**Kick-off: 1.5 kW AC servo motor**

Our customer is an automation brand that supplies machine builders through distributors. It needs a motor for single machine axes, driven directly or through an oil-filled gearbox. A failed motor stops a production line, so reliability and exchange on site come before the last bit of cost. This is a mid-priced product; we plan 20,000 a year.

**Output.** 1.5 kW continuously at 3000 rpm, in 40 °C air on a 300 x 300 x 12 mm aluminium plate; 14.7 Nm peak; 6000 rpm top speed. Rotor inertia at most 3 x 10⁻⁴ kg m². It must turn smoothly at creeping speed. No brake is wanted.

**Supply.** The existing 200 V three-phase amplifier gives 9.3 A continuously and 28 A peak, can weaken the field, and holds the overload protection. Its cables end in a round four-pin plug, MIL-DTL-5015 size 18-10, and a round ten-pin plug carrying 5 V and one RS-485 pair.

**Position.** Absolute, 24 bits a turn, with turns still known after a power cut and no battery to change. A technician must be able to change the position sensor without opening the winding or bearings.

**Machine interface.** Flange 100 mm square, spigot 95 h7 and 3 mm high, four 7 mm holes on a 115 mm circle. Shaft 24 h6, ending 45 mm from the mounting face, with an 8 x 7 x 32 key and an M8 end thread.

**Shaft load.** 686 N radially at the tip with 196 N of thrust toward the motor; 20,000 hours of bearing rating life at 3000 rpm.

**Limits.** 185 mm behind the mounting face, 105 mm from the axis to the furthest connector, 5.2 kg. IP67 apart from the shaft opening, which must keep out gearbox oil.

We machine, wind, assemble and test in house. Regular suppliers cover castings, forgings, pressings, extrusions, plastics, rubber, sintered parts, electronics, heat treatment and coatings.

## Design

**What the shaft has to deliver**

1.5 kW at 3000 rpm is 1500 / 314 = 4.8 Nm; I design for 4.9 Nm. The peak is three times that, and so is the amplifier's current, so the magnetic circuit may hardly saturate at 28 A. The radial load sits far outside the bearings, and the whole motor hangs from a flange whose size is given.

**A slim rotor in a 100 mm square**

Torque goes with rotor diameter squared times length, but inertia goes with the fourth power of diameter. I choose a 46 mm rotor and a core 49.35 mm long. Taken at the 47.4 mm stator bore, rated torque needs a shear stress of 4.9 / (2π x 0.0237² x 0.04935) = 28 kPa, which is reasonable for a motor cooled through its flange; the peak needs 84 kPa. A 60 mm rotor could be 29 mm long, but its inertia would come to about 3.5 x 10⁻⁴ kg m², over the limit, and it would take room from the copper.

Eight poles and twelve teeth give 200 Hz at rated speed. Ten poles would cog less, but the four coils of a phase would no longer carry equal voltages and couldn't all lie in parallel. With eight, they can, so each tooth takes 130 turns of a single 0.6 mm wire. Cogging then repeats every 15 degrees. I split the magnets into three rows, each turned 5 degrees from the last, to cancel most of it.

The magnets are N48SH loaves, 14 mm wide and 5 mm thick, bonded to flats. At 6000 rpm each 7.9 g magnet pulls outward with 0.0079 x 0.0203 x 628² = 63 N. Eight of them in a ring pull the 0.25 mm glass banding with 63 / (2 x sin 22.5°) = 82 N, or about 20 MPa; resin-bonded glass tape holds several hundred, even warm. The banding leaves an air gap of 0.45 mm.

**Getting copper into the slots**

A closed ring of teeth would have to be wound by a needle, which needs a free lane in each slot. I'd expect about 45% fill. Instead the core is a chain of twelve segments on 0.5 mm hinges: opened out, wound in layers and closed on a mandrel. The wire then fills 74% of its window. At 8.5 A the hot copper loses about 82 W (3 x 8.5² x 0.27 ohm, times 1.4 for heat); the needle-wound core would lose about 135 W.

Aramid paper lines the slots and moulded PPS caps cover the tooth ends. Each coil's ends wrap on two pins, which also carry a ring-shaped connection board, so no loose wire has to be routed to a star point. Everything is potted under vacuum, which holds the turns and carries their heat to the core.

**A housing that seals and conducts**

A bare core clamped between end castings would be cheapest, but the edges of 141 sheets are hard to seal to IP67. A one-piece cast housing would seal, but its drafted bore needs heavy machining, and porous metal would carry the shrink stress. I use an extruded 6063-T6 frame between two die-cast brackets. Iron for these three would add about 1.7 kg to their 1 kg and break the mass limit.

The core is nominally 0.1 mm larger than the frame's 91 mm bore. At the tightest, 0.15 mm, the frame sees 0.15 / 91 x 69,000 = 114 MPa, below the 170 MPa or so at which 6063-T6 yields. Eighty degrees of warming frees 91 x 11.6 x 10⁻⁶ x 80 = 0.08 mm, so a loosely made pair can go slack. Retaining compound therefore fills the fit, and a tab on every sheet runs in a keyway. If the tab took all 14.7 Nm, it would press on the keyway with only about 12 MPa.

The frame's pilot seats and end faces are finished after the shrink, true to the stator bore. Four M5 screws hold each bracket; the front heads lie 1.3 mm under the mounting face. O-rings seal both frame joints.

**Bearings for a load at the tip**

The bearing centres are 90 mm apart and the tip is 60 mm beyond the front one. The front bearing carries 686 x 150 / 90 = 1143 N and the rear one 457 N. A 6006 in front would last about 9,000 hours. A 6206, at 19.5 kN, gives (19.5 / 1.143)³ million turns, or about 27,500 hours at 3000 rpm. It locates the rotor, between a collar and a circlip on the shaft and under a screwed retainer in the bracket.

The rear 6004 floats, pushed forward by a wave washer at 95 N. Its outer ring must slide, and an aluminium seat would open by about 0.04 mm when warm and wear. So it runs in a steel sleeve, pressed in with 0.08 mm and bored afterwards.

The shaft is C45. Bending at the 24 mm shoulder is 686 x 40 / 1357 = 20 MPa, and much the same at the keyways. Even trebled for notches, that is 60 MPa of rotating bending, against the roughly 250 MPa that C45 endures, so its diameters follow from the bearings and the given shaft end, not from strength.

**Keeping the zero while things grow and heat**

From the front bearing to the encoder is about 110 mm, and the shaft and housing grow apart there by about 0.1 mm when hot. An encoder without bearings would see that as a change of its gap. I buy a 35 mm unit with its own bearings, on a 9 mm cone. A 0.3 mm leaf coupling ties it to the rear bracket, stiff in rotation and soft along the axis.

A moulded PBT plate separates the warm rear bracket from the cover and carries the interface board. Two metal bosses of the bracket pass through it and take the coupling's screws, so the plastic has no bearing on the zero. Steel sleeves in the plate take the clamp load of the cover screws.

**Leads**

Three 1.5 mm² leads run from the power receptacle to a latched plug on the connection board, and a fourth to an earth screw. All lie in a terminal box on the rear bracket, with slack to let the receptacle out. Header and plug are rated 150 °C, because I estimate 130 °C beside the coil ends. On the encoder side, five wires lie in a loop long enough to reach their plug with the cover off. No wire crosses to the rotor.

**Order of building**

The finished rotor, with its bearings on, goes into the front bracket, and the retainer is screwed down past the magnets. With the shaft held between centres, the wound stator is guided over it so that the magnets can't pull it aside. The rear bracket follows, then earth lead, phase plug and power receptacle, plate, encoder, board and cover. The oil seal and output key go in last.

To change an encoder, the technician removes the cover, the plugs, the board and the encoder's three screws. The hub still grips its cone and would need a puller, so its web has an M5 thread, which the M4 hub screw passes freely. A 3 x 12 mm pin is dropped into the thread in the shaft's end, and an M5 x 20 screw in the web presses on it and jacks the hub off. Pin and screw come with the spare encoder; the pin is taken out before the new one goes on. The commutation offset must then be stored again.

**Check against the brief**

- Continuous 1.5 kW: to be tested. 4.9 Nm needs an estimated 8.5 A of the 9.3 A available. I estimate a winding rise of 75 to 85 K, against class F's 105 K.
- 14.7 Nm peak: to be tested, with very little margin. I estimate 14.9 Nm at 28 A with hot magnets, less about 0.15 Nm of drag. Advancing the current should give 15.3 Nm.
- 6000 rpm: to be tested. The motor's own voltage there is about 0.59 / 3 x 628 x √3 = 214 V, so it relies on field weakening.
- Inertia: met by estimate, 2.3 x 10⁻⁴ kg m² with the bearings' inner rings, of 3 x 10⁻⁴ allowed.
- Smooth creeping: to be tested.
- Bearing life: met, about 27,500 hours by rating against 20,000, and about 35,000 for the rear bearing with up to 125 N of preload; the thrust, 0.17 of the front bearing's radial load, is too small to count. Grease life is to be tested, and so is the front ring's grip: its seat opens by 0.06 mm when warm, leaving the retainer to hold it. If the ring creeps, this seat needs a steel sleeve too.
- Size: met, with 165 mm of 185 behind the face and 94.8 mm of 105 to the power receptacle's end.
- Mass: met, 4.6 kg of 5.2.
- Flange and shaft end: met as drawn, 100 mm square, spigot 95 h7 x 3 mm, four 7 mm holes on 115 mm; shaft 24 h6 to 45 mm, key 8 x 7 x 32, M8 thread.
- Cable connections: the power receptacle is the 18-10 asked for, with four pins. The encoder's has ten, but that plug's series and both pin orders have to be settled with the customer.
- IP67 and oil: to be tested. The moulded plate's pilots may be 0.33 mm small, which leaves its O-rings about 17% squeeze, and only about 3% on one side if the plate sits off centre. That is too little to rely on, so the pilots must be moulded closer or turned to size. Without a gearbox the oil seal's lip runs dry, so its wear needs a test too.
- Position sensing: the encoder is rated for it, 24 bits a turn and 16 bits of turns without a battery. The board's circuit, which must pass its BiSS-C data to the amplifier's RS-485 pair, isn't designed yet.
- Encoder exchange: winding and bearings stay closed, and an M5 screw jacks the hub off its cone. To be tested.
- Cost: not costed; parts and tooling have to be priced before release. Dies, moulds and stamping tools suit 20,000 a year.

The gravest gap is a hazard: the winding isn't safe from overheating. Its protection depends on the amplifier's overload model, which can't see a blocked or badly cooled mounting, so the winding could overheat and burn someone or start a fire. Before release it needs a temperature sensor that makes the amplifier cut the current, tested on a badly cooled mounting. Neither cable has a wire for one, so its signal has to pass through the encoder board and the RS-485 pair. The way of its leads through rear bracket and plate, and the board's circuit, have to be worked out; whether the existing amplifier can act on the signal has to be settled with the customer. The model doesn't have this sensor.

design.py (build123d, millimetres) builds the pieces and their assembly, and ends with product, the parts list, where each made piece names the folder of its shop programs. Its other words: bodies: what moves as one, the first standing still; joins: how the copies of a body hold; joints: a tree, each at 0 in the pose drawn; flexible: thin and springy; cables: drawn only; order: each copy with the way it comes from, and how far; show: about six seconds of the product at work; stands: false if it is held, hung or bolted down; mounted: what a wall, door or bench holds; in_place: wound, tied or threaded where it sits; yearly: how many are made in a year; spec: the ratings, loads, sizes and flows of such a product; drives: what moves each axis; tools: tool points with their payload; tolerances: datums, sizes and fits that matter, by piece. Part 1 of 3:

FILE: design.py
"""AC servo motor, 1.5 kW, 200 V, 3000 rpm, 100 mm flange, with a batteryless absolute encoder and an oil seal."""

from functools import cache
from math import cos, pi, radians, sin, tan

from build123d import *


# ---------------------------------------------------------------- stations along the axis, from the end of the cover
COVER_LEN = 35
PLATE_LEN = 9
REAR_LEN = 32.5
FRAME_LEN = 58.5
FRONT_LEN = 30
PLATE_Z = COVER_LEN
REAR_Z = PLATE_Z + PLATE_LEN
FRAME_Z = REAR_Z + REAR_LEN
FRONT_Z = FRAME_Z + FRAME_LEN
FACE_Z = FRONT_Z + FRONT_LEN  # the mounting face

# ---------------------------------------------------------------- shop allowances
STOCK = 0.5  # on cast and extruded faces that are machined
DRAFT = 1  # outside of the die castings
CORE_DRAFT = 2
SHALLOW_DRAFT = 4
MOULD_DRAFT = 0.5
LEAD_IN = 0.5
EDGE = 0.3  # the smaller lead-in
PUNCH_R = 0.2
PILOT_PLAY = 0.03  # H7/j6; comes off each bracket's pilot
DRILL_POINT = 140
PITCH = {2.5: 0.45, 3: 0.5, 4: 0.7, 5: 0.8, 8: 1.25}
TAP_DRILL = {2.5: 2.05, 3: 2.5, 4: 3.3, 5: 4.2, 8: 6.8}
CLEARANCE = {2.5: 2.9, 3: 3.4, 4: 4.5, 5: 5.5}
CAP_HEAD = {2.5: (4.5, 2), 3: (5.5, 2.5), 4: (7, 3), 5: (8.5, 4)}  # ISO 4762: head and key
KNURL = (0.75, 0.15)  # pitch and depth of the straight knurl on their heads
SIDES = (0, 90, 180, 270)

# ---------------------------------------------------------------- flange: bolt circle and spigot of IEC 60072 FF115, with holes for M6
FLANGE = 100
FLANGE_CORNERS = 130
FLANGE_T = 10
MOUNT_PCD = 115
MOUNT_HOLE = 7
SPIGOT_D = 94.98  # 95 h7
SPIGOT_H = 3
RECESS_D = 84.5
RECESS_FLOOR = 1.5  # under the mounting face
BOSS_D = 64
CORNER = 33  # the bolt reliefs begin this far from the middle of a side
CORNER_R = 49.5
CORNER_EDGE_R = 1
LAND_D = 100
LAND_H = 0.7
NOTCH_W = 10.5
NOTCH_DEPTH = 6.3
SIDE_CORE = (-20.3, -45.1)  # core pin beside each screw
SIDE_POCKET = (17.5, 30.6, -47.8)  # at the other end of the side
SIDE_POCKET_R = 46.8
SIDE_POCKET_ROOF = 6.5
CORNER_GROOVE = (2.6, 3.6)  # under each corner of the flange

# ---------------------------------------------------------------- frame section
FRAME_W = 99
BARREL_D = 98
RIB_T = 2
RIB_PITCH = 7.2
RIB_STEPS = (-2.5, -1.5, 1.5, 2.5, 3.5, 4.5)
RIB_EDGE_R = 0.4
FLUTE_PITCH = 1.6
FLUTE_R = 0.5
FLUTE_DEPTH = 0.4
FACE_FLUTES = 5
SIDE_FLUTES = 6
TIE = (-4 * RIB_PITCH, -45)  # body screws, one to a side
TIE_SCREW = 5
TIE_BOSS_W = RIB_PITCH + RIB_T
TIE_THREAD = 14
TIE_CORE_LEN = 20  # the cast lead of each screw hole
FRONT_SCREW_LEN = 35
REAR_SCREW_LEN = 40
WASHER_T = {3: 0.45, 4: 0.5, 5: 0.6}
KEY_LUG_X = RIB_STEPS[0] * RIB_PITCH  # the rear bracket's lug clocks the frame in this rib
KEY_LUG_H = 5
KEY_LUG_Y = -46.4  # centre of its round inner end
KEY_SLOT_W = 2.381
KEY_SLOT_DEPTH = KEY_LUG_H + 0.3

# ---------------------------------------------------------------- frame bores
# The core is shrunk in at 180 C over a film of retaining compound, which holds it and carries its heat when the warm fit slackens.
# Seats, glands and end faces are finished after that, true to the stator's bore, so that the shrink can't swell them.
FRAME_BORE = 91
FRAME_SEAT_D = 92  # for the front bracket's pilot
FRAME_STEP_D = 90  # for the rear bracket's pilot; the core stops on this step
PILOT_H = 4.2
CORE_GAP = 0.3  # to the rear pilot; the front one leaves 0.45, and the core is stacked to its height within 0.2
FRAME_CORD = 1  # the O-ring at each end
FRAME_GLAND_D = 93.5
FRAME_GLAND_W = 1.4
FRAME_KEYWAY = (4, 46.4)  # width and reach; the core's tab finds it 3 mm before the fit begins, and bears on the whole stack's length
FRAME_KEYWAY_ANGLE = 60  # behind a tooth, and in front of a screw boss

# ---------------------------------------------------------------- stator: 12 teeth
# The core is a chain of twelve segments on thin hinges. It is opened out, layer-wound tooth by tooth, and closed on a mandrel.
SHEET_T = 0.35
SHEETS = 141
STACK = SHEETS * SHEET_T
STACK_Z = FRAME_Z + PILOT_H + CORE_GAP
STACK_MID = STACK_Z + STACK / 2
STATOR_D = FRAME_BORE + 0.1  # shrink fit
STATOR_TAB = (FRAME_KEYWAY[0] - 0.05, FRAME_KEYWAY[1] - 0.15)
STATOR_BORE = 47.4
TEETH = 12
TOOTH_W = 7.5
SLOT_IN = 25  # back of the tooth tip, from the axis
SLOT_OUT = 40  # slot bottom
SLOT_MOUTH = 3.6
SLOT_CORNER_R = 0.3
SLOT_SLOPE = tan(radians(180 / TEETH))
SEAM_W = 0.02  # sheared, without scrap
HINGE_T = 0.5
HINGE_HOLE = 0.8
END_NOTCH = 2.4  # in the rim, where the chain's ends are tacked together
PEG_R = 41.6  # each insulator's peg stands in a hole behind its tooth
PEG_HOLE = 1.7
PEG = (PEG_HOLE - 0.1, 2.5)
LINER_T = 0.25  # one piece of aramid paper round each side of a coil, lapped shut after winding
LINER_PROUD = 2  # beyond each end of the core
LINER_GAP = 0.05  # to the middle of the slot
SADDLE_T = LINER_PROUD + 0.3
INNER_CHEEK = (23.95, 11.6, 6)  # from the axis, width, height
CHEEK_D = 85
CHEEK_W = 19
CHEEK_H = 7.4
GATE_MARK = 0.1  # stands on the outer cheek
TURNS = 130
WIRE_D = 0.6  # 0.68 over grade 2 enamel: 74% of the 64 mm2 window, whose layers hold 140 turns
COIL_IN = SLOT_IN + LINER_T
COIL_OUT = SLOT_OUT - LINER_T
COIL_EYE = TOOTH_W / 2 + LINER_T
COIL_HEAD = (3.6, 4.9)  # height of the end turns, inside and outside
COIL_PIN = (1, 8)  # the winder wraps start and finish round a pin each; they are dip-soldered, and carry the board
COIL_PIN_R = 41.2
COIL_PIN_Y = 3.3
COIL_PIN_SEAT = (COIL_PIN[0] - 0.01, 3.5)  # the pin's swaged barb, which bites in this hole, is left out
WRAP_H = 2
BOARD_T = 1.6
RING_BOARD_D = (52, 85.4)
RING_BOARD_Z = STACK_Z - CHEEK_H - WRAP_H - BOARD_T
RING_BOARD_HOLE = COIL_PIN[0] + 0.3
POTTING_D = 86  # cast under vacuum on a mandrel, flush with the bore, round coils, pins and board
POTTING_SKIN = (1.5, 0.6)  # over the board, and over the front cheeks
POTTING_MOUTH = 1.5  # leads the rotor in

# ---------------------------------------------------------------- phase connector: three ways, keyed and latched, facing the terminal box
PHASE_PITCH = 5.7
PHASE_PIN_D = 1.5
PHASE_SLEEVE_D = (2.8, 2.2)  # each socket contact, and its crimp barrel
PHASE_HOLE = 1.8
PHASE_Y = 30  # the header's row of solder pins
PHASE_HEADER = (19, 11.5, 9)  # width, length, height
PHASE_BACK = 1.5  # behind the pins
PHASE_SOCKET = (17, 8, 6)  # width, depth, height
PHASE_DROP = 5  # of the contacts, from the board
PHASE_GRIP = 5  # the plug stands this far out of the header
PHASE_LATCH = (4, 0.9, 0.6)  # width, thickness, barb

# ---------------------------------------------------------------- rotor: 8 poles, north and south in turn, in three rows, stepped against cogging
POLES = 8
ROWS = 3
ROW_SHEETS = SHEETS // ROWS
ROW_LEN = STACK / ROWS
SKEW = 5
KEYWAY_ANGLES = (135 - SKEW, 0, 45 + SKEW)  # each row takes the keys in another of the sheet's pairs of keyways
ROTOR_KEY_ANGLES = (270, 90)  # keys and keyways lie opposite each other, so the rotor is in balance as drawn
CORE_FLAT = 18
NIB_H = 0.6
MAGNET_W = 14
MAGNET_D = 46  # 5 thick and 3.9 at the edge: 470 kA/m at peak current, against a knee of 640 at 120 C
MAGNET_LEN = ROW_LEN - 0.2
MAGNET_PLAY = 0.05
BANDING_T = 0.25  # leaves an air gap of 0.45
CORE_SEAT_D = 26
CORE_BORE = CORE_SEAT_D - 0.03  # press fit; the keys clock the rows
ROTOR_KEY = (4, 4, 45, 2.5)  # DIN 6885 A: width, height, length, depth in the shaft
CORE_KEYWAY = 14.8
CORE_KEYWAY_W = ROTOR_KEY[0] + 0.03
BALANCE_D = MAGNET_D + 2 * BANDING_T + 0.1  # just proud of the banding, which it shields as the rotor goes in
BALANCE_T = 3
BALANCE_EDGE = EDGE
BALANCE_NOSE = 0.8
BALANCE_BORE = CORE_SEAT_D - 0.06  # press fit
BALANCE_HOLES = (12, 4, 38)  # count, size, circle; weights of up to 6 g mm each are bonded into them, to G2.5 with a half key

# ---------------------------------------------------------------- bearings and seals
FRONT_BEARING = (30, 62, 16)  # 6206, the locating bearing
FRONT_RING_D = 40.4
FRONT_SHIELD_D = 52
FRONT_BALL = 9.525
FRONT_BEARING_Z = FACE_Z - 23
REAR_BEARING = (20, 42, 12)  # 6004, floats
REAR_RING_D = 27
REAR_SHIELD_D = 35
REAR_BALL = 6.35
BALLS = 9
REAR_BEARING_Z = 54
JOURNAL_GRIP = 0.01  # k5
SEAT_PLAY = 0.01  # H6
OIL_SEAL = (30, 42, 6)  # type TC
SEAL_GRIP = 0.2  # its rubber case is this much over the bore
OIL_SEAL_Z = FACE_Z + SPIGOT_H - 1 - OIL_SEAL[2]
SEAL_MOUTH_D = 45
SEAL_STOP_D = 39
SEAL_STOP_T = 1.2
RING_RELIEF_D = 55
CIRCLIP = (28.6, 1.5, 1.6)  # DIN 471 30: groove diameter, thickness, groove width
FRONT_ROOM_D = 87
FRONT_WALL = 3
FRONT_HUB_D = 69
RETAINER_D = (54, 84)
HUB_FACE_D = RETAINER_D[1] + 1
RETAINER_T = 3.04
RETAINER_PCD = 73
RETAINER_SCREW = (3, 10)
RETAINER_THREAD = (8, 10)  # tapped, drilled
RETAINER_SINK = 6.9
RETAINER_SUNK = 0.09  # the screw heads lie this far under the face
RETAINER_NIP = 0.15  # the outer ring stands this proud of the hub, so that a ring 0.12 under width is still clamped
SLEEVE_SEAT_D = 46
SLEEVE_D = SLEEVE_SEAT_D + 0.08  # press fit that still holds at 120 C
SLEEVE_BORE = REAR_BEARING[1] + 0.02  # G6, bored after the sleeve is pressed in, true to the bracket's pilot
SLEEVE_EDGE = 0.4
WAVE_GAP = 2
SLEEVE_LEN = REAR_BEARING[2] + WAVE_GAP
SLEEVE_Z = REAR_BEARING_Z - WAVE_GAP
WAVE_WASHER = (34.5, 41.3, 0.46)
WAVES = 4
WAVE_FREE = 3  # 95 N/mm: 95 N as fitted, 65 to 125 N over the tolerances and heat
WAVE_PRESS = 0.3
CORD = 1.5  # the intermediate plate's O-rings
GLAND_DEPTH = 1.075
GLAND_W = 2

# ---------------------------------------------------------------- shaft
SHAFT_D = 23.99  # 24 h6
SHAFT_TIP = FACE_Z + 45
SHOULDER_Z = SHAFT_TIP - 40
SHOULDER_R = 1
TRACK_D = 29.95  # the seal's track, 30 h9
OUTPUT_KEY = (8, 7, 32, 4)  # DIN 6885 A
OUTPUT_KEY_Z = SHAFT_TIP - 20
KEY_GRIP = 0.03  # both keyways are P9
TIP_THREAD = (8, 16, 21)  # size, tapped, drilled
TIP_CENTRE = 10
STUB_CENTRE = 5
COLLAR_D = 36
COLLAR_Z = STACK_Z + STACK + BALANCE_T
NECK_D = 16
NECK_Z = 36.5
STUB_D = 9  # the encoder's standard cone, 9 mm at 1:10
STUB_TAPER = 0.1
STUB_LEN = 11
STUB_TIP_D = STUB_D - STUB_TAPER * STUB_LEN
SHAFT_Z = NECK_Z - STUB_LEN  # rear end
STUB_THREAD = (4, 9, 12)
UNDERCUT = (2, 0.25)  # width and depth of the grinding reliefs

# ---------------------------------------------------------------- rear bracket
REAR_PLATE_T = 4
REAR_ARM = 35.3
REAR_BARREL_D = 94
REAR_DEPTH = 26.5  # to the ends of the fins
REAR_BOSS_X = -23.4
REAR_BOSS_DEPTH = 27.2
REAR_LAND_D = 96.6
REAR_RELIEF = 0.2  # the cast face lies this far under land and pads
FINS = 6
FIN_PITCH = 6
FIN_X = -18
FIN_T = 2.8
FIN_END_R = 2.5
FIN_EDGE_R = 0.8
FIN_ROOT_R = 0.8
REAR_EDGE_R = 1.5  # lower edge of barrel and pads
PAD_X = 30.3  # the flat pad over each cover lug
PAD_Y = -46.7
BOSS_POCKET = (-30.5, -37)  # cores out each screw boss from behind
CORE_PIN_D = 5.2
PAD_POCKET = (26.2, -42.7)  # cores out each pad
PAD_POCKET_DEPTH = 19
REAR_ROOM_D = 86.6
REAR_BORE = (POTTING_D + 1, 13.5)  # cut round the potting, from the pilot's end
REAR_NECK_H = FRAME_GLAND_W - 0.15  # carries the O-ring
REAR_FLOOR = 3
REAR_PAD = 1  # thickens the floor under the bearing
REAR_HUB_D = 53
REAR_RIBS = (0, 135, 180, 225, 270, 315)
REAR_RIB_T = 2.5
REAR_RIB_DEPTH = 15
NECK_HOLE = NECK_D + 1
REAR_STUD = (7, 46)  # bosses behind the floor, and their circle
PLATE_SCREW_ANGLES = (45, 180, 315)
PLATE_PEG_ANGLE = 135
ENCODER_SCREW_ANGLES = (90, 270)
STUD_THREAD = (7, 9)
STUD_PEG_HOLE = (4, 6)
BOX_STEP_Y = 50  # the back wall of the terminal box, under its window
BOX_WALL = 3.5
EARTH_Y = BOX_STEP_Y + 1  # a bare pad on that wall
EARTH_Z = 49
EARTH_PAD_D = 7.5
EARTH_SCREW = (4, 8)
EARTH_THREAD = (8, 10)
TERMINAL_D = 6.6
TERMINAL_T = 0.8
TERMINAL_LEN = 11
TERMINAL_ANGLE = 35

# ---------------------------------------------------------------- intermediate plate and encoder cover
SKIRT_D = 83
LUG_X = (12.5, 28)
LUG_Y = -43.5
LUG_R = (1.5, 3)
LUG_BLEND_R = (1.5, 6)
COVER_TIE = (24.5, -40)
COVER_SCREW = (3, 22)  # its length
COVER_THREAD = (9, 11)
LIMITER = (CLEARANCE[COVER_SCREW[0]], 4.2)  # steel sleeves take the cover screws' load through the plate
LUG_WALL = 1.5  # round the pocket in each lug of the plate
LUG_POCKET_R = 40.2
TONGUE_SEAT_D = 77
TONGUE_D = TONGUE_SEAT_D - 0.05  # at its largest
TONGUE_H = 3.3
TONGUE_SEAT_DEPTH = TONGUE_H + 0.2
PLATE_BORE = 74
WEB_T = 2.5
PLATE_SCREW = (3, 8)  # the plate's own screws
PLATE_PEG = (STUD_PEG_HOLE[0] - 0.1, 4)  # clocks it
POST_R = 27
POST_ANGLES = (0, 120, 230)  # uneven, so that the board goes on one way only
POST_D = 6.4
POST_H = 12
POST_HOLE = 2.4
CUP_D = 76.4
CUP_DRAFT = 1.5
CUP_EDGE_R = 3
CUP_WALL = 2.5
COVER_FLANGE_T = 4.6

# ---------------------------------------------------------------- encoder
# A built-in absolute encoder with bearings of its own, centred and calibrated by its maker. Its hub sits on the shaft's cone,
# and its leaf coupling is screwed to the rear bracket's metal, so neither the plate nor the cover bears on the zero.
ENCODER_D = 35
ENCODER_Z = (10, 32.5)
COUPLING_Z = 34
COUPLING_T = 0.3
COUPLING_HUB_D = 24
ENCODER_SCREW = (3, 6)
HUB_D = 12
HUB_GAP = 1  # to the shaft's shoulder, and to its end
HUB_WEB = 3
HUB_RECESS = 7.6
HUB_SCREW = (4, 10)
HUB_JACK = 5  # thread through the hub's web, to push it off the cone; the hub screw passes it freely
ENCODER_BOARD_D = (ENCODER_D + 2, 65)
ENCODER_BOARD_Z = PLATE_Z - POST_H - BOARD_T  # its parts face the cover
BOARD_HOLE = 3.2
BOARD_SCREW = (2.9, 9.5)
HEADER_R = 26  # two JST PH headers, as ways and angle
LINE_HEADER = (5, 270)  # to the receptacle
SENSOR_HEADER = (7, 180)  # to the encoder
HEADER_PITCH = 2
HEADER_HOLE = 0.75
HEADER_H = 6
PLUG_H = 8

# ---------------------------------------------------------------- receptacles, on the far side
GASKET_T = 1
GASKET_GAP = 0.8
POWER_Z = FACE_Z - 107  # MIL-DTL-5015 box mount, shell 18, insert 18-10
POWER_Y = 72
POWER_BOX = 37
POWER_FLANGE = (35, 3)
POWER_HOLES = 27
POWER_MOUTH = 29
POWER_BOSS_D = 6.6  # round each screw, in the corners of the mouth
POWER_BARREL = (28.6, 24, 22)  # 1 1/8-18 UNEF outside, inside, reach
POWER_BACK = (24.5, 7)
POWER_PINS = ((-4, 4), (-4, -4), (4, -4), (4, 4))  # A = U, B = V, C = W, D = earth, as x and z: clockwise from the key on the mating face
POWER_CUP = 13
POWER_SCREW = (3, 10)
POWER_THREAD = (7.5, 9.5)
SIGNAL_Z = 14  # ten-way bayonet box mount
SIGNAL_Y = -LUG_Y
SIGNAL_PAD = 24
SIGNAL_FLANGE = (22, 2)
SIGNAL_HOLES = 16
SIGNAL_MOUTH = 14
SIGNAL_BARREL = (16, 13, 18)
SIGNAL_BACK = (12.5, 5)
SIGNAL_PINS = tuple((2.3 * (k - (n - 1) / 2), z) for n, z in ((3, 2.3), (4, 0), (3, -2.3)) for k in range(n))
SIGNAL_CUP = 8
SIGNAL_SCREW = (2.5, 8)
SIGNAL_THREAD = (6, 7.2)

# ---------------------------------------------------------------- limits of the fits, under and over the size as drawn
SHAFT_LIMITS = (-0.003, 0.01)  # 24 h6
SPIGOT_LIMITS = (-0.015, 0.02)  # 95 h7
JOURNAL_LIMITS = (-0.008, 0.001)  # k5
STATOR_LIMITS = (-0.05, 0.05)
FRAME_BORE_LIMITS = (0, 0.035)  # H7
CORE_BORE_LIMITS = (-0.065, 0)
SLEEVE_LIMITS = (0, 0.02)
BALANCE_LIMITS = (-0.01, 0.01)
TONGUE_LIMITS = (-0.33, 0)

UP = (Align.CENTER, Align.CENTER, Align.MIN)
DOWN = (Align.CENTER, Align.CENTER, Align.MAX)


# ================================================================ helpers
def turned(point, angle):
    """A point turned about the axis."""
    x, y, a = *point, radians(angle)
    return x * cos(a) - y * sin(a), x * sin(a) + y * cos(a)


def around(point, angles=SIDES):
    return [turned(point, a) for a in angles]


def square(pitch):
    return [(x * pitch / 2, y * pitch / 2) for x, y in ((-1, -1), (1, -1), (1, 1), (-1, 1))]


def section(points):
    """Half section of a round shape, from (diameter, z) points."""
    with BuildSketch(Plane.XZ) as half:
        with BuildLine():
            Polyline([(d / 2, z) for d, z in points], close=True)
        make_face()
    return half.sketch


def patch(x0, x1, y0, y1, r=0):
    with BuildSketch() as outline:
        with Locations(((x0 + x1) / 2, (y0 + y1) / 2)):
            RectangleRounded(abs(x1 - x0), abs(y1 - y0), r) if r else Rectangle(abs(x1 - x0), abs(y1 - y0))
    return outline.sketch


def drafted(outline, z, height, angle=DRAFT):
    """The outline at z, drawn up or down by height, and narrowing by the draft angle."""
    face = outline.face()
    prism = Solid.extrude_taper(face if face.normal_at().Z > 0 else -face, (0, 0, abs(height)), angle)
    return (prism if height > 0 else prism.mirror(Plane.XY)).moved(Location((0, 0, z)))


def flare(length, angle):
    """What a diameter gains over a length of draft."""
    return 2 * length * tan(radians(angle))


def gusset_core(x0, x1, y, radius, corner, z, height, angle):
    """A drafted core outside a circle, between x0 and x1 and short of the line at y."""
    with BuildPart() as core:
        for station, inset in ((z, 0), (z + height, flare(abs(height), angle) / 2)):
            with BuildSketch(Plane.XY.offset(station)) as outline:
                add(patch(x0 + inset, x1 - inset, y + inset, 0))
                Circle(radius + inset, mode=Mode.SUBTRACT)
                fillet(outline.vertices(), corner - inset)
        loft(ruled=True)
    return core.part


def pin(d, z, height, angle=CORE_DRAFT):
    """A core pin or boss: d across at z, narrowing toward z + height."""
    with BuildPart() as cone:
        revolve(section([(0, z), (d, z), (d - flare(abs(height), angle), z + height), (0, z + height)]), Axis.Z)
    return cone.part


def peg(d, z, height, lead):
    """A straight peg from z toward z + height, with a lead-in at its end."""
    end = z + height
    with BuildPart() as part:
        revolve(section([(0, z), (d, z), (d, end - lead * height / abs(height)), (d - 2 * lead, end), (0, end)]), Axis.Z)
    return part.part


def tapped(size, thread, drill):
    """A blind tapped hole, going down from the origin."""
    core = TAP_DRILL[size]
    with BuildPart() as hole:
        revolve(section([(0, 0), (size, 0), (size, -thread), (core, -thread), (core, -drill), (0, -drill - point(core))]), Axis.Z)
    return hole.part


def drilled(d, depth):
    """A blind hole, going down from the origin."""
    with BuildPart() as hole:
        revolve(section([(0, 0), (d, 0), (d, -depth), (0, -depth - point(d))]), Axis.Z)
    return hole.part


def point(d):
    """Length of a drill's point."""
    return d / 2 / tan(radians(DRILL_POINT / 2))


def ring(inner, outer, height):
    with BuildPart() as part:
        revolve(section([(inner, 0), (outer, 0), (outer, height), (inner, height)]), Axis.Z)
    return part.part


def level(part, z):
    """The edges that lie at one height."""
    return ShapeList(e for e in part.edges() if abs(e.bounding_box().min.Z - z) < 1e-3 and abs(e.bounding_box().max.Z - z) < 1e-3)


def nearest(edges, at):
    return min(edges, key=lambda edge: (edge.center() - Vector(at)).length)


def outward(y, z):
    """A place on the far side, with its z pointing away from the axis."""
    return Location((0, y, z), (-90, 0, 0))


FLIP = Rot(180, 0, 0)

# ================================================================ front bracket: origin in the mounting face
SEAT_TOP = FRONT_BEARING_Z + FRONT_BEARING[2] - FACE_Z
HUB_END = FRONT_BEARING_Z + RETAINER_NIP - FACE_Z
SEAL_FLOOR = OIL_SEAL_Z - FACE_Z
FRONT_SEAT_D = FRONT_BEARING[1] + SEAT_PLAY
FRONT_PILOT_D = FRAME_SEAT_D - PILOT_PLAY
FRONT_PILOT_END = -FRONT_LEN - PILOT_H
RETAINER_HOLES = around((RETAINER_PCD / 2, 0), [a + 45 for a in SIDES])
MOUNT_HOLES = around((MOUNT_PCD / 2, 0), [a + 45 for a in SIDES])
SEAL_BORE = [(SEAL_MOUTH_D, SPIGOT_H), (OIL_SEAL[1], SPIGOT_H - 0.6), (OIL_SEAL[1], SEAL_FLOOR)]
BEARING_BORE = [(FRONT_SEAT_D + 2 * LEAD_IN, HUB_END), (FRONT_SEAT_D, HUB_END + LEAD_IN), (FRONT_SEAT_D, SEAT_TOP),
                (RING_RELIEF_D, SEAT_TOP), (RING_RELIEF_D, SEAL_FLOOR - SEAL_STOP_T), (SEAL_STOP_D, SEAL_FLOOR - SEAL_STOP_T)]


def notch(stock=0):
    """Open to the edge, round the head of a body screw."""
    with BuildSketch() as outline:
        with Locations((TIE[0], TIE[1] - NOTCH_W / 2)):
            SlotCenterToCenter(NOTCH_W, NOTCH_W - 2 * stock, rotation=90)
    return outline.sketch


def notch_core():
    return drafted(notch(STOCK / 2), STOCK, -NOTCH_DEPTH, SHALLOW_DRAFT)


@cache
def front_casting():
    """The front bracket as it leaves the die, parted at the mounting face."""
    foot, roof, joint = -FRONT_LEN + LAND_H, -RECESS_FLOOR - FRONT_WALL, -FRONT_LEN - STOCK
    pilot_end, hub_end, top = FRONT_PILOT_END - STOCK, HUB_END - STOCK, SPIGOT_H + STOCK
    with BuildSketch() as flange:
        Rectangle(FLANGE, FLANGE)
        Circle(FLANGE_CORNERS / 2, mode=Mode.INTERSECT)
        fillet(flange.vertices(), 2)
    with BuildSketch() as relief:
        add(patch(CORNER - 0.3, FLANGE, CORNER - 0.3, FLANGE))
        Circle(CORNER_R - 0.3, mode=Mode.SUBTRACT)
        fillet(relief.vertices().sort_by_distance((0, 0, 0))[:2], 1)
    with BuildSketch(Plane.XY.offset(foot)) as shadow_gap:
        Rectangle(2 * FLANGE, 2 * FLANGE)
        Circle(LAND_D / 2, mode=Mode.SUBTRACT)
        with PolarLocations(0, 4):
            add(patch(-CORNER - 2, TIE[0] + TIE_BOSS_W / 2 - 1, -FLANGE / 2 - 1, -CORNER), mode=Mode.SUBTRACT)
    with BuildPart() as groove:
        (width, depth), root = CORNER_GROOVE, 2 * CORNER_R + 0.2
        lean = flare(depth, SHALLOW_DRAFT)
        revolve(section([(root, -FLANGE_T), (root + 2 * width, -FLANGE_T), (root + 2 * width - lean, depth - FLANGE_T), (root + lean, depth - FLANGE_T)]), Axis.Z)
        add(drafted(patch(CORNER + 1, FLANGE, CORNER + 1, FLANGE), -FLANGE_T, depth, SHALLOW_DRAFT), mode=Mode.INTERSECT)
    with BuildPart() as room:
        add(pin(FRONT_ROOM_D, pilot_end, roof - pilot_end, 1.3))
        add(pin(FRONT_HUB_D + flare(roof - hub_end, CORE_DRAFT), roof, hub_end - roof), mode=Mode.SUBTRACT)
        fillet(level(room.part, roof), 1)
        with PolarLocations(0, 4, 45):  # ribs that take the retainer's screws
            add(drafted(patch(FRONT_SEAT_D / 2, FRONT_ROOM_D / 2 + 2, -3.55, 3.55), roof, hub_end - roof, 1.5), mode=Mode.SUBTRACT)
    with BuildPart() as casting:
        add(drafted(flange.sketch, STOCK, -FRONT_LEN - 2 * STOCK))
        with PolarLocations(0, 4):
            add(drafted(relief.sketch, joint, -FLANGE_T - joint), mode=Mode.SUBTRACT)
        corners = [(x * CORNER, y * FLANGE / 2) for x in (-1, 1) for y in (-1, 1)]
        fillet([nearest(casting.edges(), (*at, (joint - FLANGE_T) / 2)) for corner in corners for at in around(corner, SIDES[:2])], CORNER_EDGE_R)
        extrude(shadow_gap.sketch, -LAND_H - STOCK, mode=Mode.SUBTRACT)
        # spigot, recess and seal boss
        add(pin(SPIGOT_D + 2 * STOCK + 0.2, STOCK, SPIGOT_H))
        slope = flare(top + RECESS_FLOOR, SHALLOW_DRAFT)
        revolve(section([(BOSS_D, top), (RECESS_D, top), (RECESS_D - slope, -RECESS_FLOOR), (BOSS_D + slope, -RECESS_FLOOR)]), Axis.Z, mode=Mode.SUBTRACT)
        fillet(level(casting.part, -RECESS_FLOOR), 0.8)
        # pilot for the frame, and the room for coil ends, hub, bearing and seal
        add(pin(FRONT_PILOT_D + 2 * STOCK + 0.3, joint, -PILOT_H))
        add(room.part, mode=Mode.SUBTRACT)
        add(pin(FRONT_SEAT_D - STOCK, hub_end, SEAT_TOP - STOCK - hub_end), mode=Mode.SUBTRACT)
        add(pin(RING_RELIEF_D - STOCK, SEAT_TOP - STOCK, SEAL_FLOOR - SEAL_STOP_T - SEAT_TOP), mode=Mode.SUBTRACT)
        add(pin(OIL_SEAL[1] - STOCK, top, SEAL_FLOOR - SPIGOT_H, 3), mode=Mode.SUBTRACT)
        add(pin(SEAL_STOP_D - 2 * STOCK, SEAL_FLOOR + STOCK, -SEAL_STOP_T - 2 * STOCK, 3), mode=Mode.SUBTRACT)
        # cored holes, drilled to size later
        with Locations(MOUNT_HOLES):
            add(pin(MOUNT_HOLE - 0.4, -FLANGE_T, FLANGE_T + STOCK, 3), mode=Mode.SUBTRACT)
        with Locations(around(TIE)):
            add(pin(CLEARANCE[TIE_SCREW] - 0.2, joint, TIE_CORE_LEN), mode=Mode.SUBTRACT)
        with PolarLocations(0, 4):
            add(notch_core(), mode=Mode.SUBTRACT)
            # these core out the thick ends of each side and the root of each corner
            add(Pos(SIDE_CORE) * pin(5.5, joint, -SIDE_POCKET_ROOF - joint, 1.3), mode=Mode.SUBTRACT)
            add(gusset_core(*SIDE_POCKET, SIDE_POCKET_R, 2.4, joint, -SIDE_POCKET_ROOF - joint, 1.3), mode=Mode.SUBTRACT)
            add(groove.part, mode=Mode.SUBTRACT)
    return casting.part


def make_front_bracket():
    big, below = 2 * FLANGE, FRONT_PILOT_END - 1
    with BuildPart() as bracket:
        add(front_casting())
        # mounting face and spigot
        revolve(section([(0, SPIGOT_H), (SPIGOT_D - 2 * LEAD_IN, SPIGOT_H), (SPIGOT_D, SPIGOT_H - LEAD_IN), (SPIGOT_D, 0), (big, 0), (big, 5), (0, 5)]), Axis.Z, mode=Mode.SUBTRACT)
        # joint face and pilot
        revolve(section([(0, FRONT_PILOT_END), (FRONT_PILOT_D - 2 * EDGE, FRONT_PILOT_END), (FRONT_PILOT_D, FRONT_PILOT_END + EDGE),
                         (FRONT_PILOT_D, -FRONT_LEN), (big, -FRONT_LEN), (big, below), (0, below)]), Axis.Z, mode=Mode.SUBTRACT)
        # hub face, bearing seat and seal seat
        revolve(section([(0, below), (HUB_FACE_D, below), (HUB_FACE_D, HUB_END), *BEARING_BORE, (SEAL_STOP_D, SEAL_FLOOR), *SEAL_BORE[::-1], (0, SPIGOT_H)]), Axis.Z, mode=Mode.SUBTRACT)
        with Locations(MOUNT_HOLES):
            Hole(MOUNT_HOLE / 2, FLANGE_T + 1)
        with Locations(around(TIE)):
            Hole(CLEARANCE[TIE_SCREW] / 2, FRONT_LEN + 1)
        with BuildSketch():  # edge notches for the screw heads
            with PolarLocations(0, 4):
                add(notch())
        extrude(amount=-NOTCH_DEPTH, mode=Mode.SUBTRACT)
        with Locations([Pos(x, y, HUB_END) * FLIP for x, y in RETAINER_HOLES]):
            add(tapped(RETAINER_SCREW[0], *RETAINER_THREAD), mode=Mode.SUBTRACT)
    return bracket.part


# ================================================================ frame: origin in its rear face
FRAME_STEP_Z = STACK_Z - FRAME_Z
FRAME_SEAT_DEPTH = PILOT_H + 0.1


def frame_mouth(seat, depth):
    """Gland and pilot seat at one end, as diameter and depth from the face."""
    return [(FRAME_GLAND_D + 2 * EDGE, 0), (FRAME_GLAND_D, EDGE), (FRAME_GLAND_D, FRAME_GLAND_W), (seat + 2 * EDGE, FRAME_GLAND_W), (seat, FRAME_GLAND_W + EDGE), (seat, depth)]


FRAME_REAR_MOUTH = frame_mouth(FRAME_STEP_D, FRAME_STEP_Z)
FRAME_FRONT_MOUTH = frame_mouth(FRAME_SEAT_D, FRAME_SEAT_DEPTH)
FRAME_CORE_SEAT = [(FRAME_BORE + 2 * EDGE, FRAME_SEAT_DEPTH), (FRAME_BORE, FRAME_SEAT_DEPTH + EDGE), (FRAME_BORE, FRAME_LEN - FRAME_STEP_Z)]


@cache
def frame_section():
    """The extrusion: a barrel with ribs, a fluted screw boss and a fluted end rib on each side."""
    edge, root, sunk = -FRAME_W / 2, -CORNER, FLUTE_R - FLUTE_DEPTH
    flank = RIB_STEPS[-1] * RIB_PITCH + RIB_T / 2
    with BuildSketch() as side:
        for step in RIB_STEPS:
            add(patch(step * RIB_PITCH - RIB_T / 2, step * RIB_PITCH + RIB_T / 2, edge, root, RIB_EDGE_R))
        add(patch(TIE[0] - TIE_BOSS_W / 2, TIE[0] + TIE_BOSS_W / 2, edge, root, RIB_EDGE_R))
        with Locations((TIE[0], edge - sunk)):
            with GridLocations(FLUTE_PITCH, 0, FACE_FLUTES, 1):
                Circle(FLUTE_R, mode=Mode.SUBTRACT)
        with Locations((0, edge + FLUTE_PITCH * (SIDE_FLUTES + 1) / 2)):
            with GridLocations(2 * (flank + sunk), FLUTE_PITCH, 2, SIDE_FLUTES):
                Circle(FLUTE_R, mode=Mode.SUBTRACT)
    with BuildSketch() as profile:
        Circle(BARREL_D / 2)
        with PolarLocations(0, 4):
            add(side.sketch)
        fillet([v for v in profile.vertices() if abs(Vector(v).length - BARREL_D / 2) < 1e-4], RIB_EDGE_R)
        Circle(FRAME_STEP_D / 2 - STOCK, mode=Mode.SUBTRACT)
        with Locations(around(TIE)):
            Circle(TAP_DRILL[TIE_SCREW] / 2, mode=Mode.SUBTRACT)
    return profile.sketch


def make_frame():
    with BuildPart() as frame:
        extrude(frame_section(), FRAME_LEN, dir=(0, 0, 1))
        revolve(section([(0, FRAME_LEN), *((d, FRAME_LEN - z) for d, z in FRAME_FRONT_MOUTH + FRAME_CORE_SEAT), *FRAME_REAR_MOUTH[::-1], (0, 0)]), Axis.Z, mode=Mode.SUBTRACT)
        with Locations([(x, y, z) for x, y in around(TIE) for z in (0, FRAME_LEN - TIE_THREAD)]):
            Cylinder(TIE_SCREW / 2, TIE_THREAD, align=UP, mode=Mode.SUBTRACT)
        with BuildSketch():  # keyway for the core's tab; it stays inside both glands
            add(patch(0, FRAME_KEYWAY[1], -FRAME_KEYWAY[0] / 2, FRAME_KEYWAY[0] / 2), rotation=FRAME_KEYWAY_ANGLE)
        extrude(amount=FRAME_LEN, mode=Mode.SUBTRACT)
        with BuildSketch():  # slot for the rear bracket's lug
            with Locations((KEY_LUG_X, KEY_LUG_Y - 3)):
                SlotCenterToCenter(6, KEY_SLOT_W, rotation=90)
        extrude(amount=KEY_SLOT_DEPTH, mode=Mode.SUBTRACT)
    return frame.part


# ================================================================ rear bracket: origin in its joint with the frame
REAR_PILOT_D = FRAME_STEP_D - PILOT_PLAY
REAR_NECK_D = FRONT_PILOT_D
REAR_HUB_TOP = SLEEVE_Z + SLEEVE_LEN - FRAME_Z
REAR_SEAT_FLOOR = SLEEVE_Z - FRAME_Z
POWER_LEVEL = POWER_Z - FRAME_Z
EARTH_LEVEL = EARTH_Z - FRAME_Z
PLATE_STUDS = around((REAR_STUD[1] / 2, 0), PLATE_SCREW_ANGLES)
PEG_STUD = turned((REAR_STUD[1] / 2, 0), PLATE_PEG_ANGLE)
ENCODER_STUDS = around((REAR_STUD[1] / 2, 0), ENCODER_SCREW_ANGLES)
PLATE_STUD_END = PLATE_Z + WEB_T - FRAME_Z
ENCODER_STUD_END = COUPLING_Z - FRAME_Z
STUDS = [(at, PLATE_STUD_END) for at in (*PLATE_STUDS, PEG_STUD)] + [(at, ENCODER_STUD_END) for at in ENCODER_STUDS]
TONGUE_GLAND_D = TONGUE_D + 2 * GLAND_DEPTH
TONGUE_SEAT = [(TONGUE_GLAND_D + 2 * LEAD_IN, 0), (TONGUE_GLAND_D, LEAD_IN), (TONGUE_GLAND_D, GLAND_W), (TONGUE_SEAT_D, GLAND_W), (TONGUE_SEAT_D, TONGUE_SEAT_DEPTH)]  # depth from the face


@cache
def lugged_outline():
    """Shared by the rear bracket's skirt, the intermediate plate and the cover's flange."""
    (x0, x1), (r0, r1), (b0, b1), r = LUG_X, LUG_R, LUG_BLEND_R, SKIRT_D / 2
    blends = [Vector(x, -((r + b) ** 2 - x ** 2) ** 0.5) for x, b in ((x0 - b0, b0), (x1 + b1, b1))]  # their centres
    start, end = (centre.normalized() * r for centre in blends)
    with BuildLine() as quarter:
        RadiusArc(start, (x0, blends[0].Y), b0)
        FilletPolyline((x0, blends[0].Y), (x0, LUG_Y), (x1, LUG_Y), (x1, blends[1].Y), radius=(r0, r1))
        RadiusArc((x1, blends[1].Y), end, b1)
        RadiusArc(end, start.rotate(Axis.Z, 90), -r)
    with BuildSketch() as outline:
        make_face([edge.rotate(Axis.Z, a) for a in SIDES for edge in quarter.edges()])
    return outline.sketch


def power_core(shank=2):
    """The slide's core: the mouth for the receptacle, the window for the phase plug, and the earth pad under it."""
    reach = POWER_Y - REAR_ROOM_D / 2 + 5
    with BuildSketch() as mouth:
        Rectangle(POWER_MOUTH, POWER_MOUTH)
        with Locations(square(POWER_HOLES)):
            Circle(POWER_BOSS_D / 2, mode=Mode.SUBTRACT)
        fillet(mouth.vertices(), 1.5)
    with BuildPart() as core:
        with Locations(outward(POWER_Y, POWER_LEVEL)):
            add(drafted(mouth.sketch, 1, -1 - reach, 1.7))
            add(Solid.extrude(mouth.sketch.face(), (0, 0, shank)).moved(Pos(0, 0, 1)))
        with BuildSketch(Plane.YZ):
            sill, wall = -REAR_DEPTH + REAR_FLOOR + 0.5, BOX_STEP_Y
            Polygon((0, -REAR_LEN - 5), (wall, -REAR_LEN - 5), (wall, sill), (0, sill + flare(wall, CORE_DRAFT) / 2), align=None)
        extrude(amount=POWER_MOUTH, both=True, mode=Mode.SUBTRACT)
        with Locations(outward(BOX_STEP_Y, EARTH_LEVEL)):
            add(pin(EARTH_PAD_D, 0, EARTH_Y + STOCK - BOX_STEP_Y, SHALLOW_DRAFT), mode=Mode.SUBTRACT)
    return core.part


def rear_cores():
    """What the upper die leaves open beside the land: a pocket in the pad and the lead of the screw hole."""
    return [Pos(PAD_POCKET) * pin(5, STOCK, -STOCK - PAD_POCKET_DEPTH, 1.5),
            Pos(TIE) * pin(CLEARANCE[TIE_SCREW] - 0.2, STOCK, -6, SHALLOW_DRAFT)]


def rear_stud(end):
    """A boss behind the floor for the plate or the encoder, with a cored lead for its hole."""
    reach = -REAR_DEPTH - end + STOCK
    with BuildPart() as stud:
        add(pin(REAR_STUD[0] + flare(reach, DRAFT), -REAR_DEPTH, -reach, DRAFT))
        add(pin(TAP_DRILL[PLATE_SCREW[0]], end - STOCK, STUD_PEG_HOLE[1], 3), mode=Mode.SUBTRACT)
    return stud.part

@cache
def rear_casting():
    """The rear bracket as it leaves the die, parted at the joint face, with a slide for the terminal box."""
    top, edge, floor = -REAR_RELIEF, -FLANGE / 2, -REAR_DEPTH + REAR_FLOOR
    with BuildSketch() as plate:
        Rectangle(FLANGE, 2 * REAR_ARM)
        Rectangle(2 * REAR_ARM, FLANGE)
        fillet(plate.vertices(), 1.2)
    # what hangs under the plate: screw bosses, pads, fins and the terminal box
    with BuildPart() as fins:
        add(drafted(plate.sketch, top, -REAR_PLATE_T - top))
        with Locations([Rot(0, 0, a) * Pos(FIN_X + k * FIN_PITCH, 0) for a in SIDES if a != 180 for k in range(FINS)]):
            add(drafted(patch(-FIN_T / 2, FIN_T / 2, edge, -38), top, -REAR_DEPTH - top))
        fillet(level(fins.part, -REAR_PLATE_T).filter_by(lambda e: FIN_PITCH < e.length < 2 * FIN_PITCH), FIN_ROOT_R)
        tips = level(fins.part, -REAR_DEPTH).filter_by(lambda e: e.length < FIN_T)
        fillet(tips.sort_by_distance((0, 0, 0))[len(tips) // 2:], FIN_END_R)
        fillet(level(fins.part, -REAR_DEPTH).filter_by(lambda e: e.length > FIN_T), FIN_EDGE_R)
    with BuildSketch() as boss:
        add(patch(-REAR_ARM, REAR_BOSS_X, edge, -26))
        fillet(boss.vertices().sort_by_distance((-REAR_ARM, edge, 0))[0], 1.2)
    with BuildPart() as barrel:
        add(pin(REAR_BARREL_D, -REAR_PLATE_T, REAR_PLATE_T - REAR_DEPTH, DRAFT))
        fillet(level(barrel.part, -REAR_DEPTH), REAR_EDGE_R)
    with BuildPart() as pad:
        add(drafted(patch(FIN_X + (FINS - 1) * FIN_PITCH - 0.8, PAD_X, PAD_Y, -24, 3), -REAR_PLATE_T, REAR_PLATE_T - REAR_DEPTH))
        fillet(level(pad.part, -REAR_DEPTH), REAR_EDGE_R)
    with BuildPart() as outside:
        add([fins.part, barrel.part])
        with PolarLocations(0, 4):
            add(drafted(boss.sketch, top, -REAR_BOSS_DEPTH - top))
            add(pad.part)
        add(drafted(patch(-POWER_BOX / 2, POWER_BOX / 2, 38, -edge + 4), top, -REAR_DEPTH - top))
        add(drafted(patch(-POWER_BOX / 2, POWER_BOX / 2, BOX_STEP_Y - BOX_WALL - 0.6, POWER_Y + STOCK + 0.4), top, POWER_LEVEL - POWER_BOX / 2 - top))
        add(drafted(lugged_outline(), -REAR_DEPTH + 0.5, REAR_DEPTH - REAR_LEN - STOCK - 0.5))
        # a rib takes the earth screw
        add(drafted(patch(-EARTH_SCREW[0] - 0.3, EARTH_SCREW[0] + 0.3, TONGUE_SEAT_D / 2, BOX_STEP_Y), -REAR_DEPTH, REAR_DEPTH - REAR_LEN + 0.8))
    with BuildPart() as room:
        add(pin(REAR_ROOM_D, PILOT_H + STOCK, floor - PILOT_H - STOCK))
        add(pin(REAR_HUB_D + flare(REAR_HUB_TOP - floor, CORE_DRAFT), floor, REAR_HUB_TOP - floor), mode=Mode.SUBTRACT)
        fillet(level(room.part, floor), 1.2)
        with Locations([Rot(0, 0, a) for a in REAR_RIBS]):
            add(drafted(patch(SLEEVE_SEAT_D / 2 + 1, REAR_ROOM_D / 2 + 1, -REAR_RIB_T / 2 - 0.3, REAR_RIB_T / 2 + 0.3), floor, -REAR_RIB_DEPTH - floor, CORE_DRAFT), mode=Mode.SUBTRACT)
    with BuildSketch() as lug:
        with Locations((KEY_LUG_X, KEY_LUG_Y - 3)):
            SlotCenterToCenter(6, RIB_T + 0.2, rotation=90)
        add(patch(edge, 0, edge, 0), mode=Mode.INTERSECT)
    with BuildPart() as casting:
        add(outside.part)
        # land, neck, pilot, pads and lug
        add([pin(REAR_LAND_D, top, STOCK - top), pin(REAR_NECK_D + 2 * STOCK, STOCK, REAR_NECK_H), pin(REAR_PILOT_D + 2 * STOCK, STOCK, PILOT_H)])
        with PolarLocations(0, 4):
            add(drafted(patch(TIE[0] - TIE_BOSS_W / 2, TIE[0] + TIE_BOSS_W / 2, edge + 0.3, TIE[1] + 6), top, STOCK - top, SHALLOW_DRAFT))
        add(drafted(lug.sketch, top, KEY_LUG_H - top))
        add(room.part, mode=Mode.SUBTRACT)
        # the hollow toward the encoder, the sleeve's seat and the hole for the shaft
        add(pin(TONGUE_SEAT_D - STOCK, -REAR_LEN - STOCK, REAR_LEN + STOCK - REAR_DEPTH, SHALLOW_DRAFT), mode=Mode.SUBTRACT)
        add(pin(REAR_HUB_D, -REAR_DEPTH, -REAR_PAD, 30))
        add([Pos(at) * rear_stud(end) for at, end in STUDS])
        add(pin(SLEEVE_SEAT_D - STOCK, REAR_HUB_TOP, STOCK - SLEEVE_LEN, 2.6), mode=Mode.SUBTRACT)
        add(pin(WAVE_WASHER[0] - 1.5, REAR_SEAT_FLOOR + STOCK, -STOCK - 0.4, SHALLOW_DRAFT), mode=Mode.SUBTRACT)
        add(pin(NECK_HOLE + 0.6, REAR_SEAT_FLOOR, -4, SHALLOW_DRAFT), mode=Mode.SUBTRACT)
        add(power_core(), mode=Mode.SUBTRACT)
        with Locations(around(TIE)):
            add(pin(CLEARANCE[TIE_SCREW] - 0.2, -REAR_BOSS_DEPTH, TIE_CORE_LEN), mode=Mode.SUBTRACT)
        with Locations(around(COVER_TIE)):
            add(pin(TAP_DRILL[COVER_SCREW[0]], -REAR_LEN - STOCK, 7, 3), mode=Mode.SUBTRACT)
        with Locations(around(BOSS_POCKET)):
            add(pin(CORE_PIN_D, -REAR_BOSS_DEPTH, TIE_CORE_LEN), mode=Mode.SUBTRACT)
        with PolarLocations(0, 4):
            add(rear_cores(), mode=Mode.SUBTRACT)
    return casting.part


def make_rear_bracket():
    big = 2 * FLANGE
    with BuildPart() as faced:
        revolve(section([(REAR_PILOT_D, REAR_NECK_H), (REAR_NECK_D, REAR_NECK_H), (REAR_NECK_D, 0), (big, 0), (big, PILOT_H + STOCK), (0, PILOT_H + STOCK), (0, PILOT_H - REAR_BORE[1]),
                         (REAR_BORE[0], PILOT_H - REAR_BORE[1]), (REAR_BORE[0], PILOT_H), (REAR_PILOT_D - 2 * EDGE, PILOT_H), (REAR_PILOT_D, PILOT_H - EDGE)]), Axis.Z)
        with BuildSketch():
            with Locations((KEY_LUG_X, KEY_LUG_Y - 3)):
                SlotCenterToCenter(6, KEY_SLOT_W, rotation=90)
        extrude(amount=KEY_LUG_H, mode=Mode.SUBTRACT)
    with BuildPart() as bracket:
        add(rear_casting())
        add(faced.part, mode=Mode.SUBTRACT)  # land, pads, neck, pilot and bore
        revolve(section([(0, REAR_HUB_TOP), (SLEEVE_SEAT_D + 2 * LEAD_IN, REAR_HUB_TOP), (SLEEVE_SEAT_D, REAR_HUB_TOP - LEAD_IN), (SLEEVE_SEAT_D, REAR_SEAT_FLOOR), (0, REAR_SEAT_FLOOR)]), Axis.Z, mode=Mode.SUBTRACT)
        # rear face with the plate's seat
        inside = REAR_STUD[1] + 2 * REAR_STUD[0]
        revolve(section([(inside, -REAR_LEN + TONGUE_SEAT_DEPTH), *((d, -REAR_LEN + z) for d, z in TONGUE_SEAT[::-1]), (inside, -REAR_LEN)]), Axis.Z, mode=Mode.SUBTRACT)
        with BuildSketch(Plane.XY.offset(-REAR_LEN)):
            Rectangle(-2 * LUG_Y + 2, -2 * LUG_Y + 2)
            Circle(inside / 2, mode=Mode.SUBTRACT)
        extrude(amount=-1, mode=Mode.SUBTRACT)
        with Locations([(*at, end) for at, end in STUDS]):
            Cylinder(REAR_STUD[0] / 2 + 1, 1, align=DOWN, mode=Mode.SUBTRACT)
        with Locations([Pos(*at, end) * FLIP for at, end in STUDS if at != PEG_STUD]):
            add(tapped(PLATE_SCREW[0], *STUD_THREAD), mode=Mode.SUBTRACT)
        with Locations(Pos(*PEG_STUD, PLATE_STUD_END) * FLIP):
            add(drilled(*STUD_PEG_HOLE), mode=Mode.SUBTRACT)
        with Locations(around(TIE)):
            Hole(CLEARANCE[TIE_SCREW] / 2, REAR_BOSS_DEPTH + 1)
        with Locations([Pos(x, y, -REAR_LEN) * FLIP for x, y in around(COVER_TIE)]):
            add(tapped(COVER_SCREW[0], *COVER_THREAD), mode=Mode.SUBTRACT)
        with Locations(outward(EARTH_Y, EARTH_LEVEL)):
            Cylinder(EARTH_PAD_D / 2, 1, align=UP, mode=Mode.SUBTRACT)
            add(tapped(EARTH_SCREW[0], *EARTH_THREAD), mode=Mode.SUBTRACT)
        with Locations(outward(POWER_Y, POWER_LEVEL)):
            Box(2 * POWER_BOX, 2 * POWER_BOX, 2, align=UP, mode=Mode.SUBTRACT)
            with Locations(square(POWER_HOLES)):
                add(tapped(POWER_SCREW[0], *POWER_THREAD), mode=Mode.SUBTRACT)
    return bracket.part


# ================================================================ intermediate plate: origin in its joint with the cover
POSTS = around((POST_R, 0), POST_ANGLES)
WEB_HOLES = [((0, 0), NECK_D + 1), *((at, REAR_STUD[0] + 1) for at in ENCODER_STUDS), *((at, CLEARANCE[PLATE_SCREW[0]]) for at in PLATE_STUDS)]


@cache
def lug_pocket():
    """Cores out the plate's lug, between rim and screw hole."""
    with BuildSketch() as outline:
        add(patch(LUG_X[0] + LUG_WALL + 2, LUG_X[1] - LUG_WALL, LUG_Y + LUG_WALL, -LUG_X[1] - 4))
        Circle(LUG_POCKET_R, mode=Mode.SUBTRACT)
        with Locations(COVER_TIE):
            Circle(LIMITER[1] / 2 + LUG_WALL, mode=Mode.SUBTRACT)
        fillet(outline.vertices().sort_by_distance((*COVER_TIE, 0))[:2], 0.6)
    return drafted(outline.sketch, PLATE_LEN, WEB_T - PLATE_LEN - 0.5, MOULD_DRAFT)


def make_intermediate_plate():
    bore, inner = PLATE_BORE, PLATE_BORE + flare(PLATE_LEN, MOULD_DRAFT)
    with BuildPart() as plate:
        add(drafted(lugged_outline(), PLATE_LEN, -PLATE_LEN, MOULD_DRAFT))
        for face, way in ((0, -1), (PLATE_LEN, 1)):  # tongues that pilot the neighbours and carry the O-rings
            end, tip = face + way * TONGUE_H, TONGUE_D - flare(TONGUE_H, MOULD_DRAFT)
            revolve(section([(0, face), (TONGUE_D, face), (tip, end - way * 0.3), (tip - 0.6, end), (0, end)]), Axis.Z)
        add(pin(inner, PLATE_LEN + TONGUE_H, WEB_T - PLATE_LEN - TONGUE_H, 1), mode=Mode.SUBTRACT)
        add(pin(bore, -TONGUE_H, TONGUE_H, 1), mode=Mode.SUBTRACT)
        fillet(level(plate.part, WEB_T), 1)
        for at, d in WEB_HOLES:  # for the shaft, the encoder's bosses and the plate's own screws
            with Locations(at):
                add(pin(d + flare(WEB_T, CORE_DRAFT), WEB_T, -WEB_T), mode=Mode.SUBTRACT)
        with Locations(PEG_STUD):
            add(peg(PLATE_PEG[0], WEB_T, PLATE_PEG[1], LEAD_IN))
        with Locations(POSTS):  # posts for the encoder board
            add(pin(POST_D, 0, -POST_H, 1))
            add(pin(POST_HOLE + 0.1, -POST_H, POST_H - 0.5, MOULD_DRAFT), mode=Mode.SUBTRACT)
        with Locations(around(COVER_TIE)):
            # the limiters' holes are drafted from both faces, and so grip by 0.08 in the middle
            add([pin(LIMITER[1], face, PLATE_LEN / 2 - face, MOULD_DRAFT) for face in (0, PLATE_LEN)], mode=Mode.SUBTRACT)
        with PolarLocations(0, 4):
            add(lug_pocket(), mode=Mode.SUBTRACT)
    return plate.part


def make_compression_limiter():
    with BuildPart() as sleeve:
        add(ring(*LIMITER, PLATE_LEN))
        chamfer(sleeve.edges().filter_by(GeomType.CIRCLE).group_by(SortBy.RADIUS)[-1], 0.1)
    return sleeve.part


# ================================================================ encoder cover: origin in its closed end
def signal_core(shank=2):
    """The slide's core: the mouth for the receptacle, and a pocket in the thick of the pad."""
    with BuildPart() as core:
        with Locations(outward(SIGNAL_Y, SIGNAL_Z)):
            add(pin(SIGNAL_MOUTH + flare(shank, 3), shank, -shank - 11, 3))
            add(drafted(patch(-9, 9, -17, -12, 1.5), shank, -shank - 4, 5))
    return core.part


def cover_room():
    top = COVER_LEN + STOCK
    return pin(CUP_D - 2 * CUP_WALL + 0.5, top, CUP_WALL - top, 1.7)


@cache
def cover_casting():
    """The cover as it leaves the die, parted at its flange, with a slide for the receptacle's hole."""
    top, neck = COVER_LEN + STOCK, COVER_LEN - COVER_FLANGE_T
    with BuildPart() as casting:
        add(pin(CUP_D, neck, -neck, CUP_DRAFT))
        fillet(level(casting.part, 0), CUP_EDGE_R)
        add(drafted(lugged_outline(), top, neck - top))
        fillet(level(casting.part, neck), 0.8)
        add(drafted(patch(-SIGNAL_PAD / 2 - 0.5, SIGNAL_PAD / 2 + 0.5, 30, SIGNAL_Y + STOCK + 0.3), top, SIGNAL_Z - SIGNAL_PAD / 2 - top))
        add(cover_room(), mode=Mode.SUBTRACT)
        fillet(level(casting.part, CUP_WALL), 1.5)
        add(pin(TONGUE_SEAT_D - STOCK, top, -TONGUE_SEAT_DEPTH, SHALLOW_DRAFT), mode=Mode.SUBTRACT)
        add(signal_core(), mode=Mode.SUBTRACT)
    return casting.part


def make_encoder_cover():
    with BuildPart() as cover:
        add(cover_casting())
        revolve(section([(0, COVER_LEN - TONGUE_SEAT_DEPTH), *((d, COVER_LEN - z) for d, z in TONGUE_SEAT[::-1]), (2 * FLANGE, COVER_LEN), (2 * FLANGE, COVER_LEN + 1), (0, COVER_LEN + 1)]), Axis.Z, mode=Mode.SUBTRACT)
        with Locations([(x, y, COVER_LEN) for x, y in around(COVER_TIE)]):
            Hole(CLEARANCE[COVER_SCREW[0]] / 2, COVER_FLANGE_T + 1)
        with Locations(outward(SIGNAL_Y, SIGNAL_Z)):
            Box(2 * SIGNAL_PAD, 2 * COVER_LEN, 2, align=UP, mode=Mode.SUBTRACT)
            with Locations(square(SIGNAL_HOLES)):
                add(tapped(SIGNAL_SCREW[0], *SIGNAL_THREAD), mode=Mode.SUBTRACT)
    return cover.part


# ================================================================ shaft: origin in its rear end
FRONT_JOURNAL_D = FRONT_BEARING[0] + JOURNAL_GRIP
REAR_JOURNAL_D = REAR_BEARING[0] + JOURNAL_GRIP
CIRCLIP_Z = FRONT_BEARING_Z + FRONT_BEARING[2]
REAR_SHOULDER_Z = REAR_BEARING_Z + REAR_BEARING[2]
# steps as diameter, from and to, in the motor's heights
SHAFT_STEPS = [(NECK_D, NECK_Z, REAR_BEARING_Z - LEAD_IN), (REAR_JOURNAL_D, REAR_BEARING_Z - LEAD_IN, REAR_SHOULDER_Z),
               (CORE_SEAT_D, REAR_SHOULDER_Z, COLLAR_Z), (COLLAR_D, COLLAR_Z, FRONT_BEARING_Z), (FRONT_JOURNAL_D, FRONT_BEARING_Z, CIRCLIP_Z),
               (TRACK_D, CIRCLIP_Z, SHOULDER_Z), (SHAFT_D, SHOULDER_Z, SHAFT_TIP)]
# grooves as diameter, from and width
SHAFT_GROOVES = [(REAR_JOURNAL_D - 2 * UNDERCUT[1], REAR_SHOULDER_Z - UNDERCUT[0], UNDERCUT[0]), (CORE_SEAT_D - 2 * UNDERCUT[1], COLLAR_Z - 0.8, 0.8),
                 (FRONT_JOURNAL_D - 2 * UNDERCUT[1], FRONT_BEARING_Z, UNDERCUT[0]), (CIRCLIP[0], CIRCLIP_Z, CIRCLIP[2])]
# the edges with a lead-in, as diameter and height
SHAFT_CHAMFERS = [(STUB_TIP_D, SHAFT_Z)] + [(d, z0) for d, z0, z1 in SHAFT_STEPS[:4]] + [(d, z1) for d, z0, z1 in (SHAFT_STEPS[3], *SHAFT_STEPS[5:])]
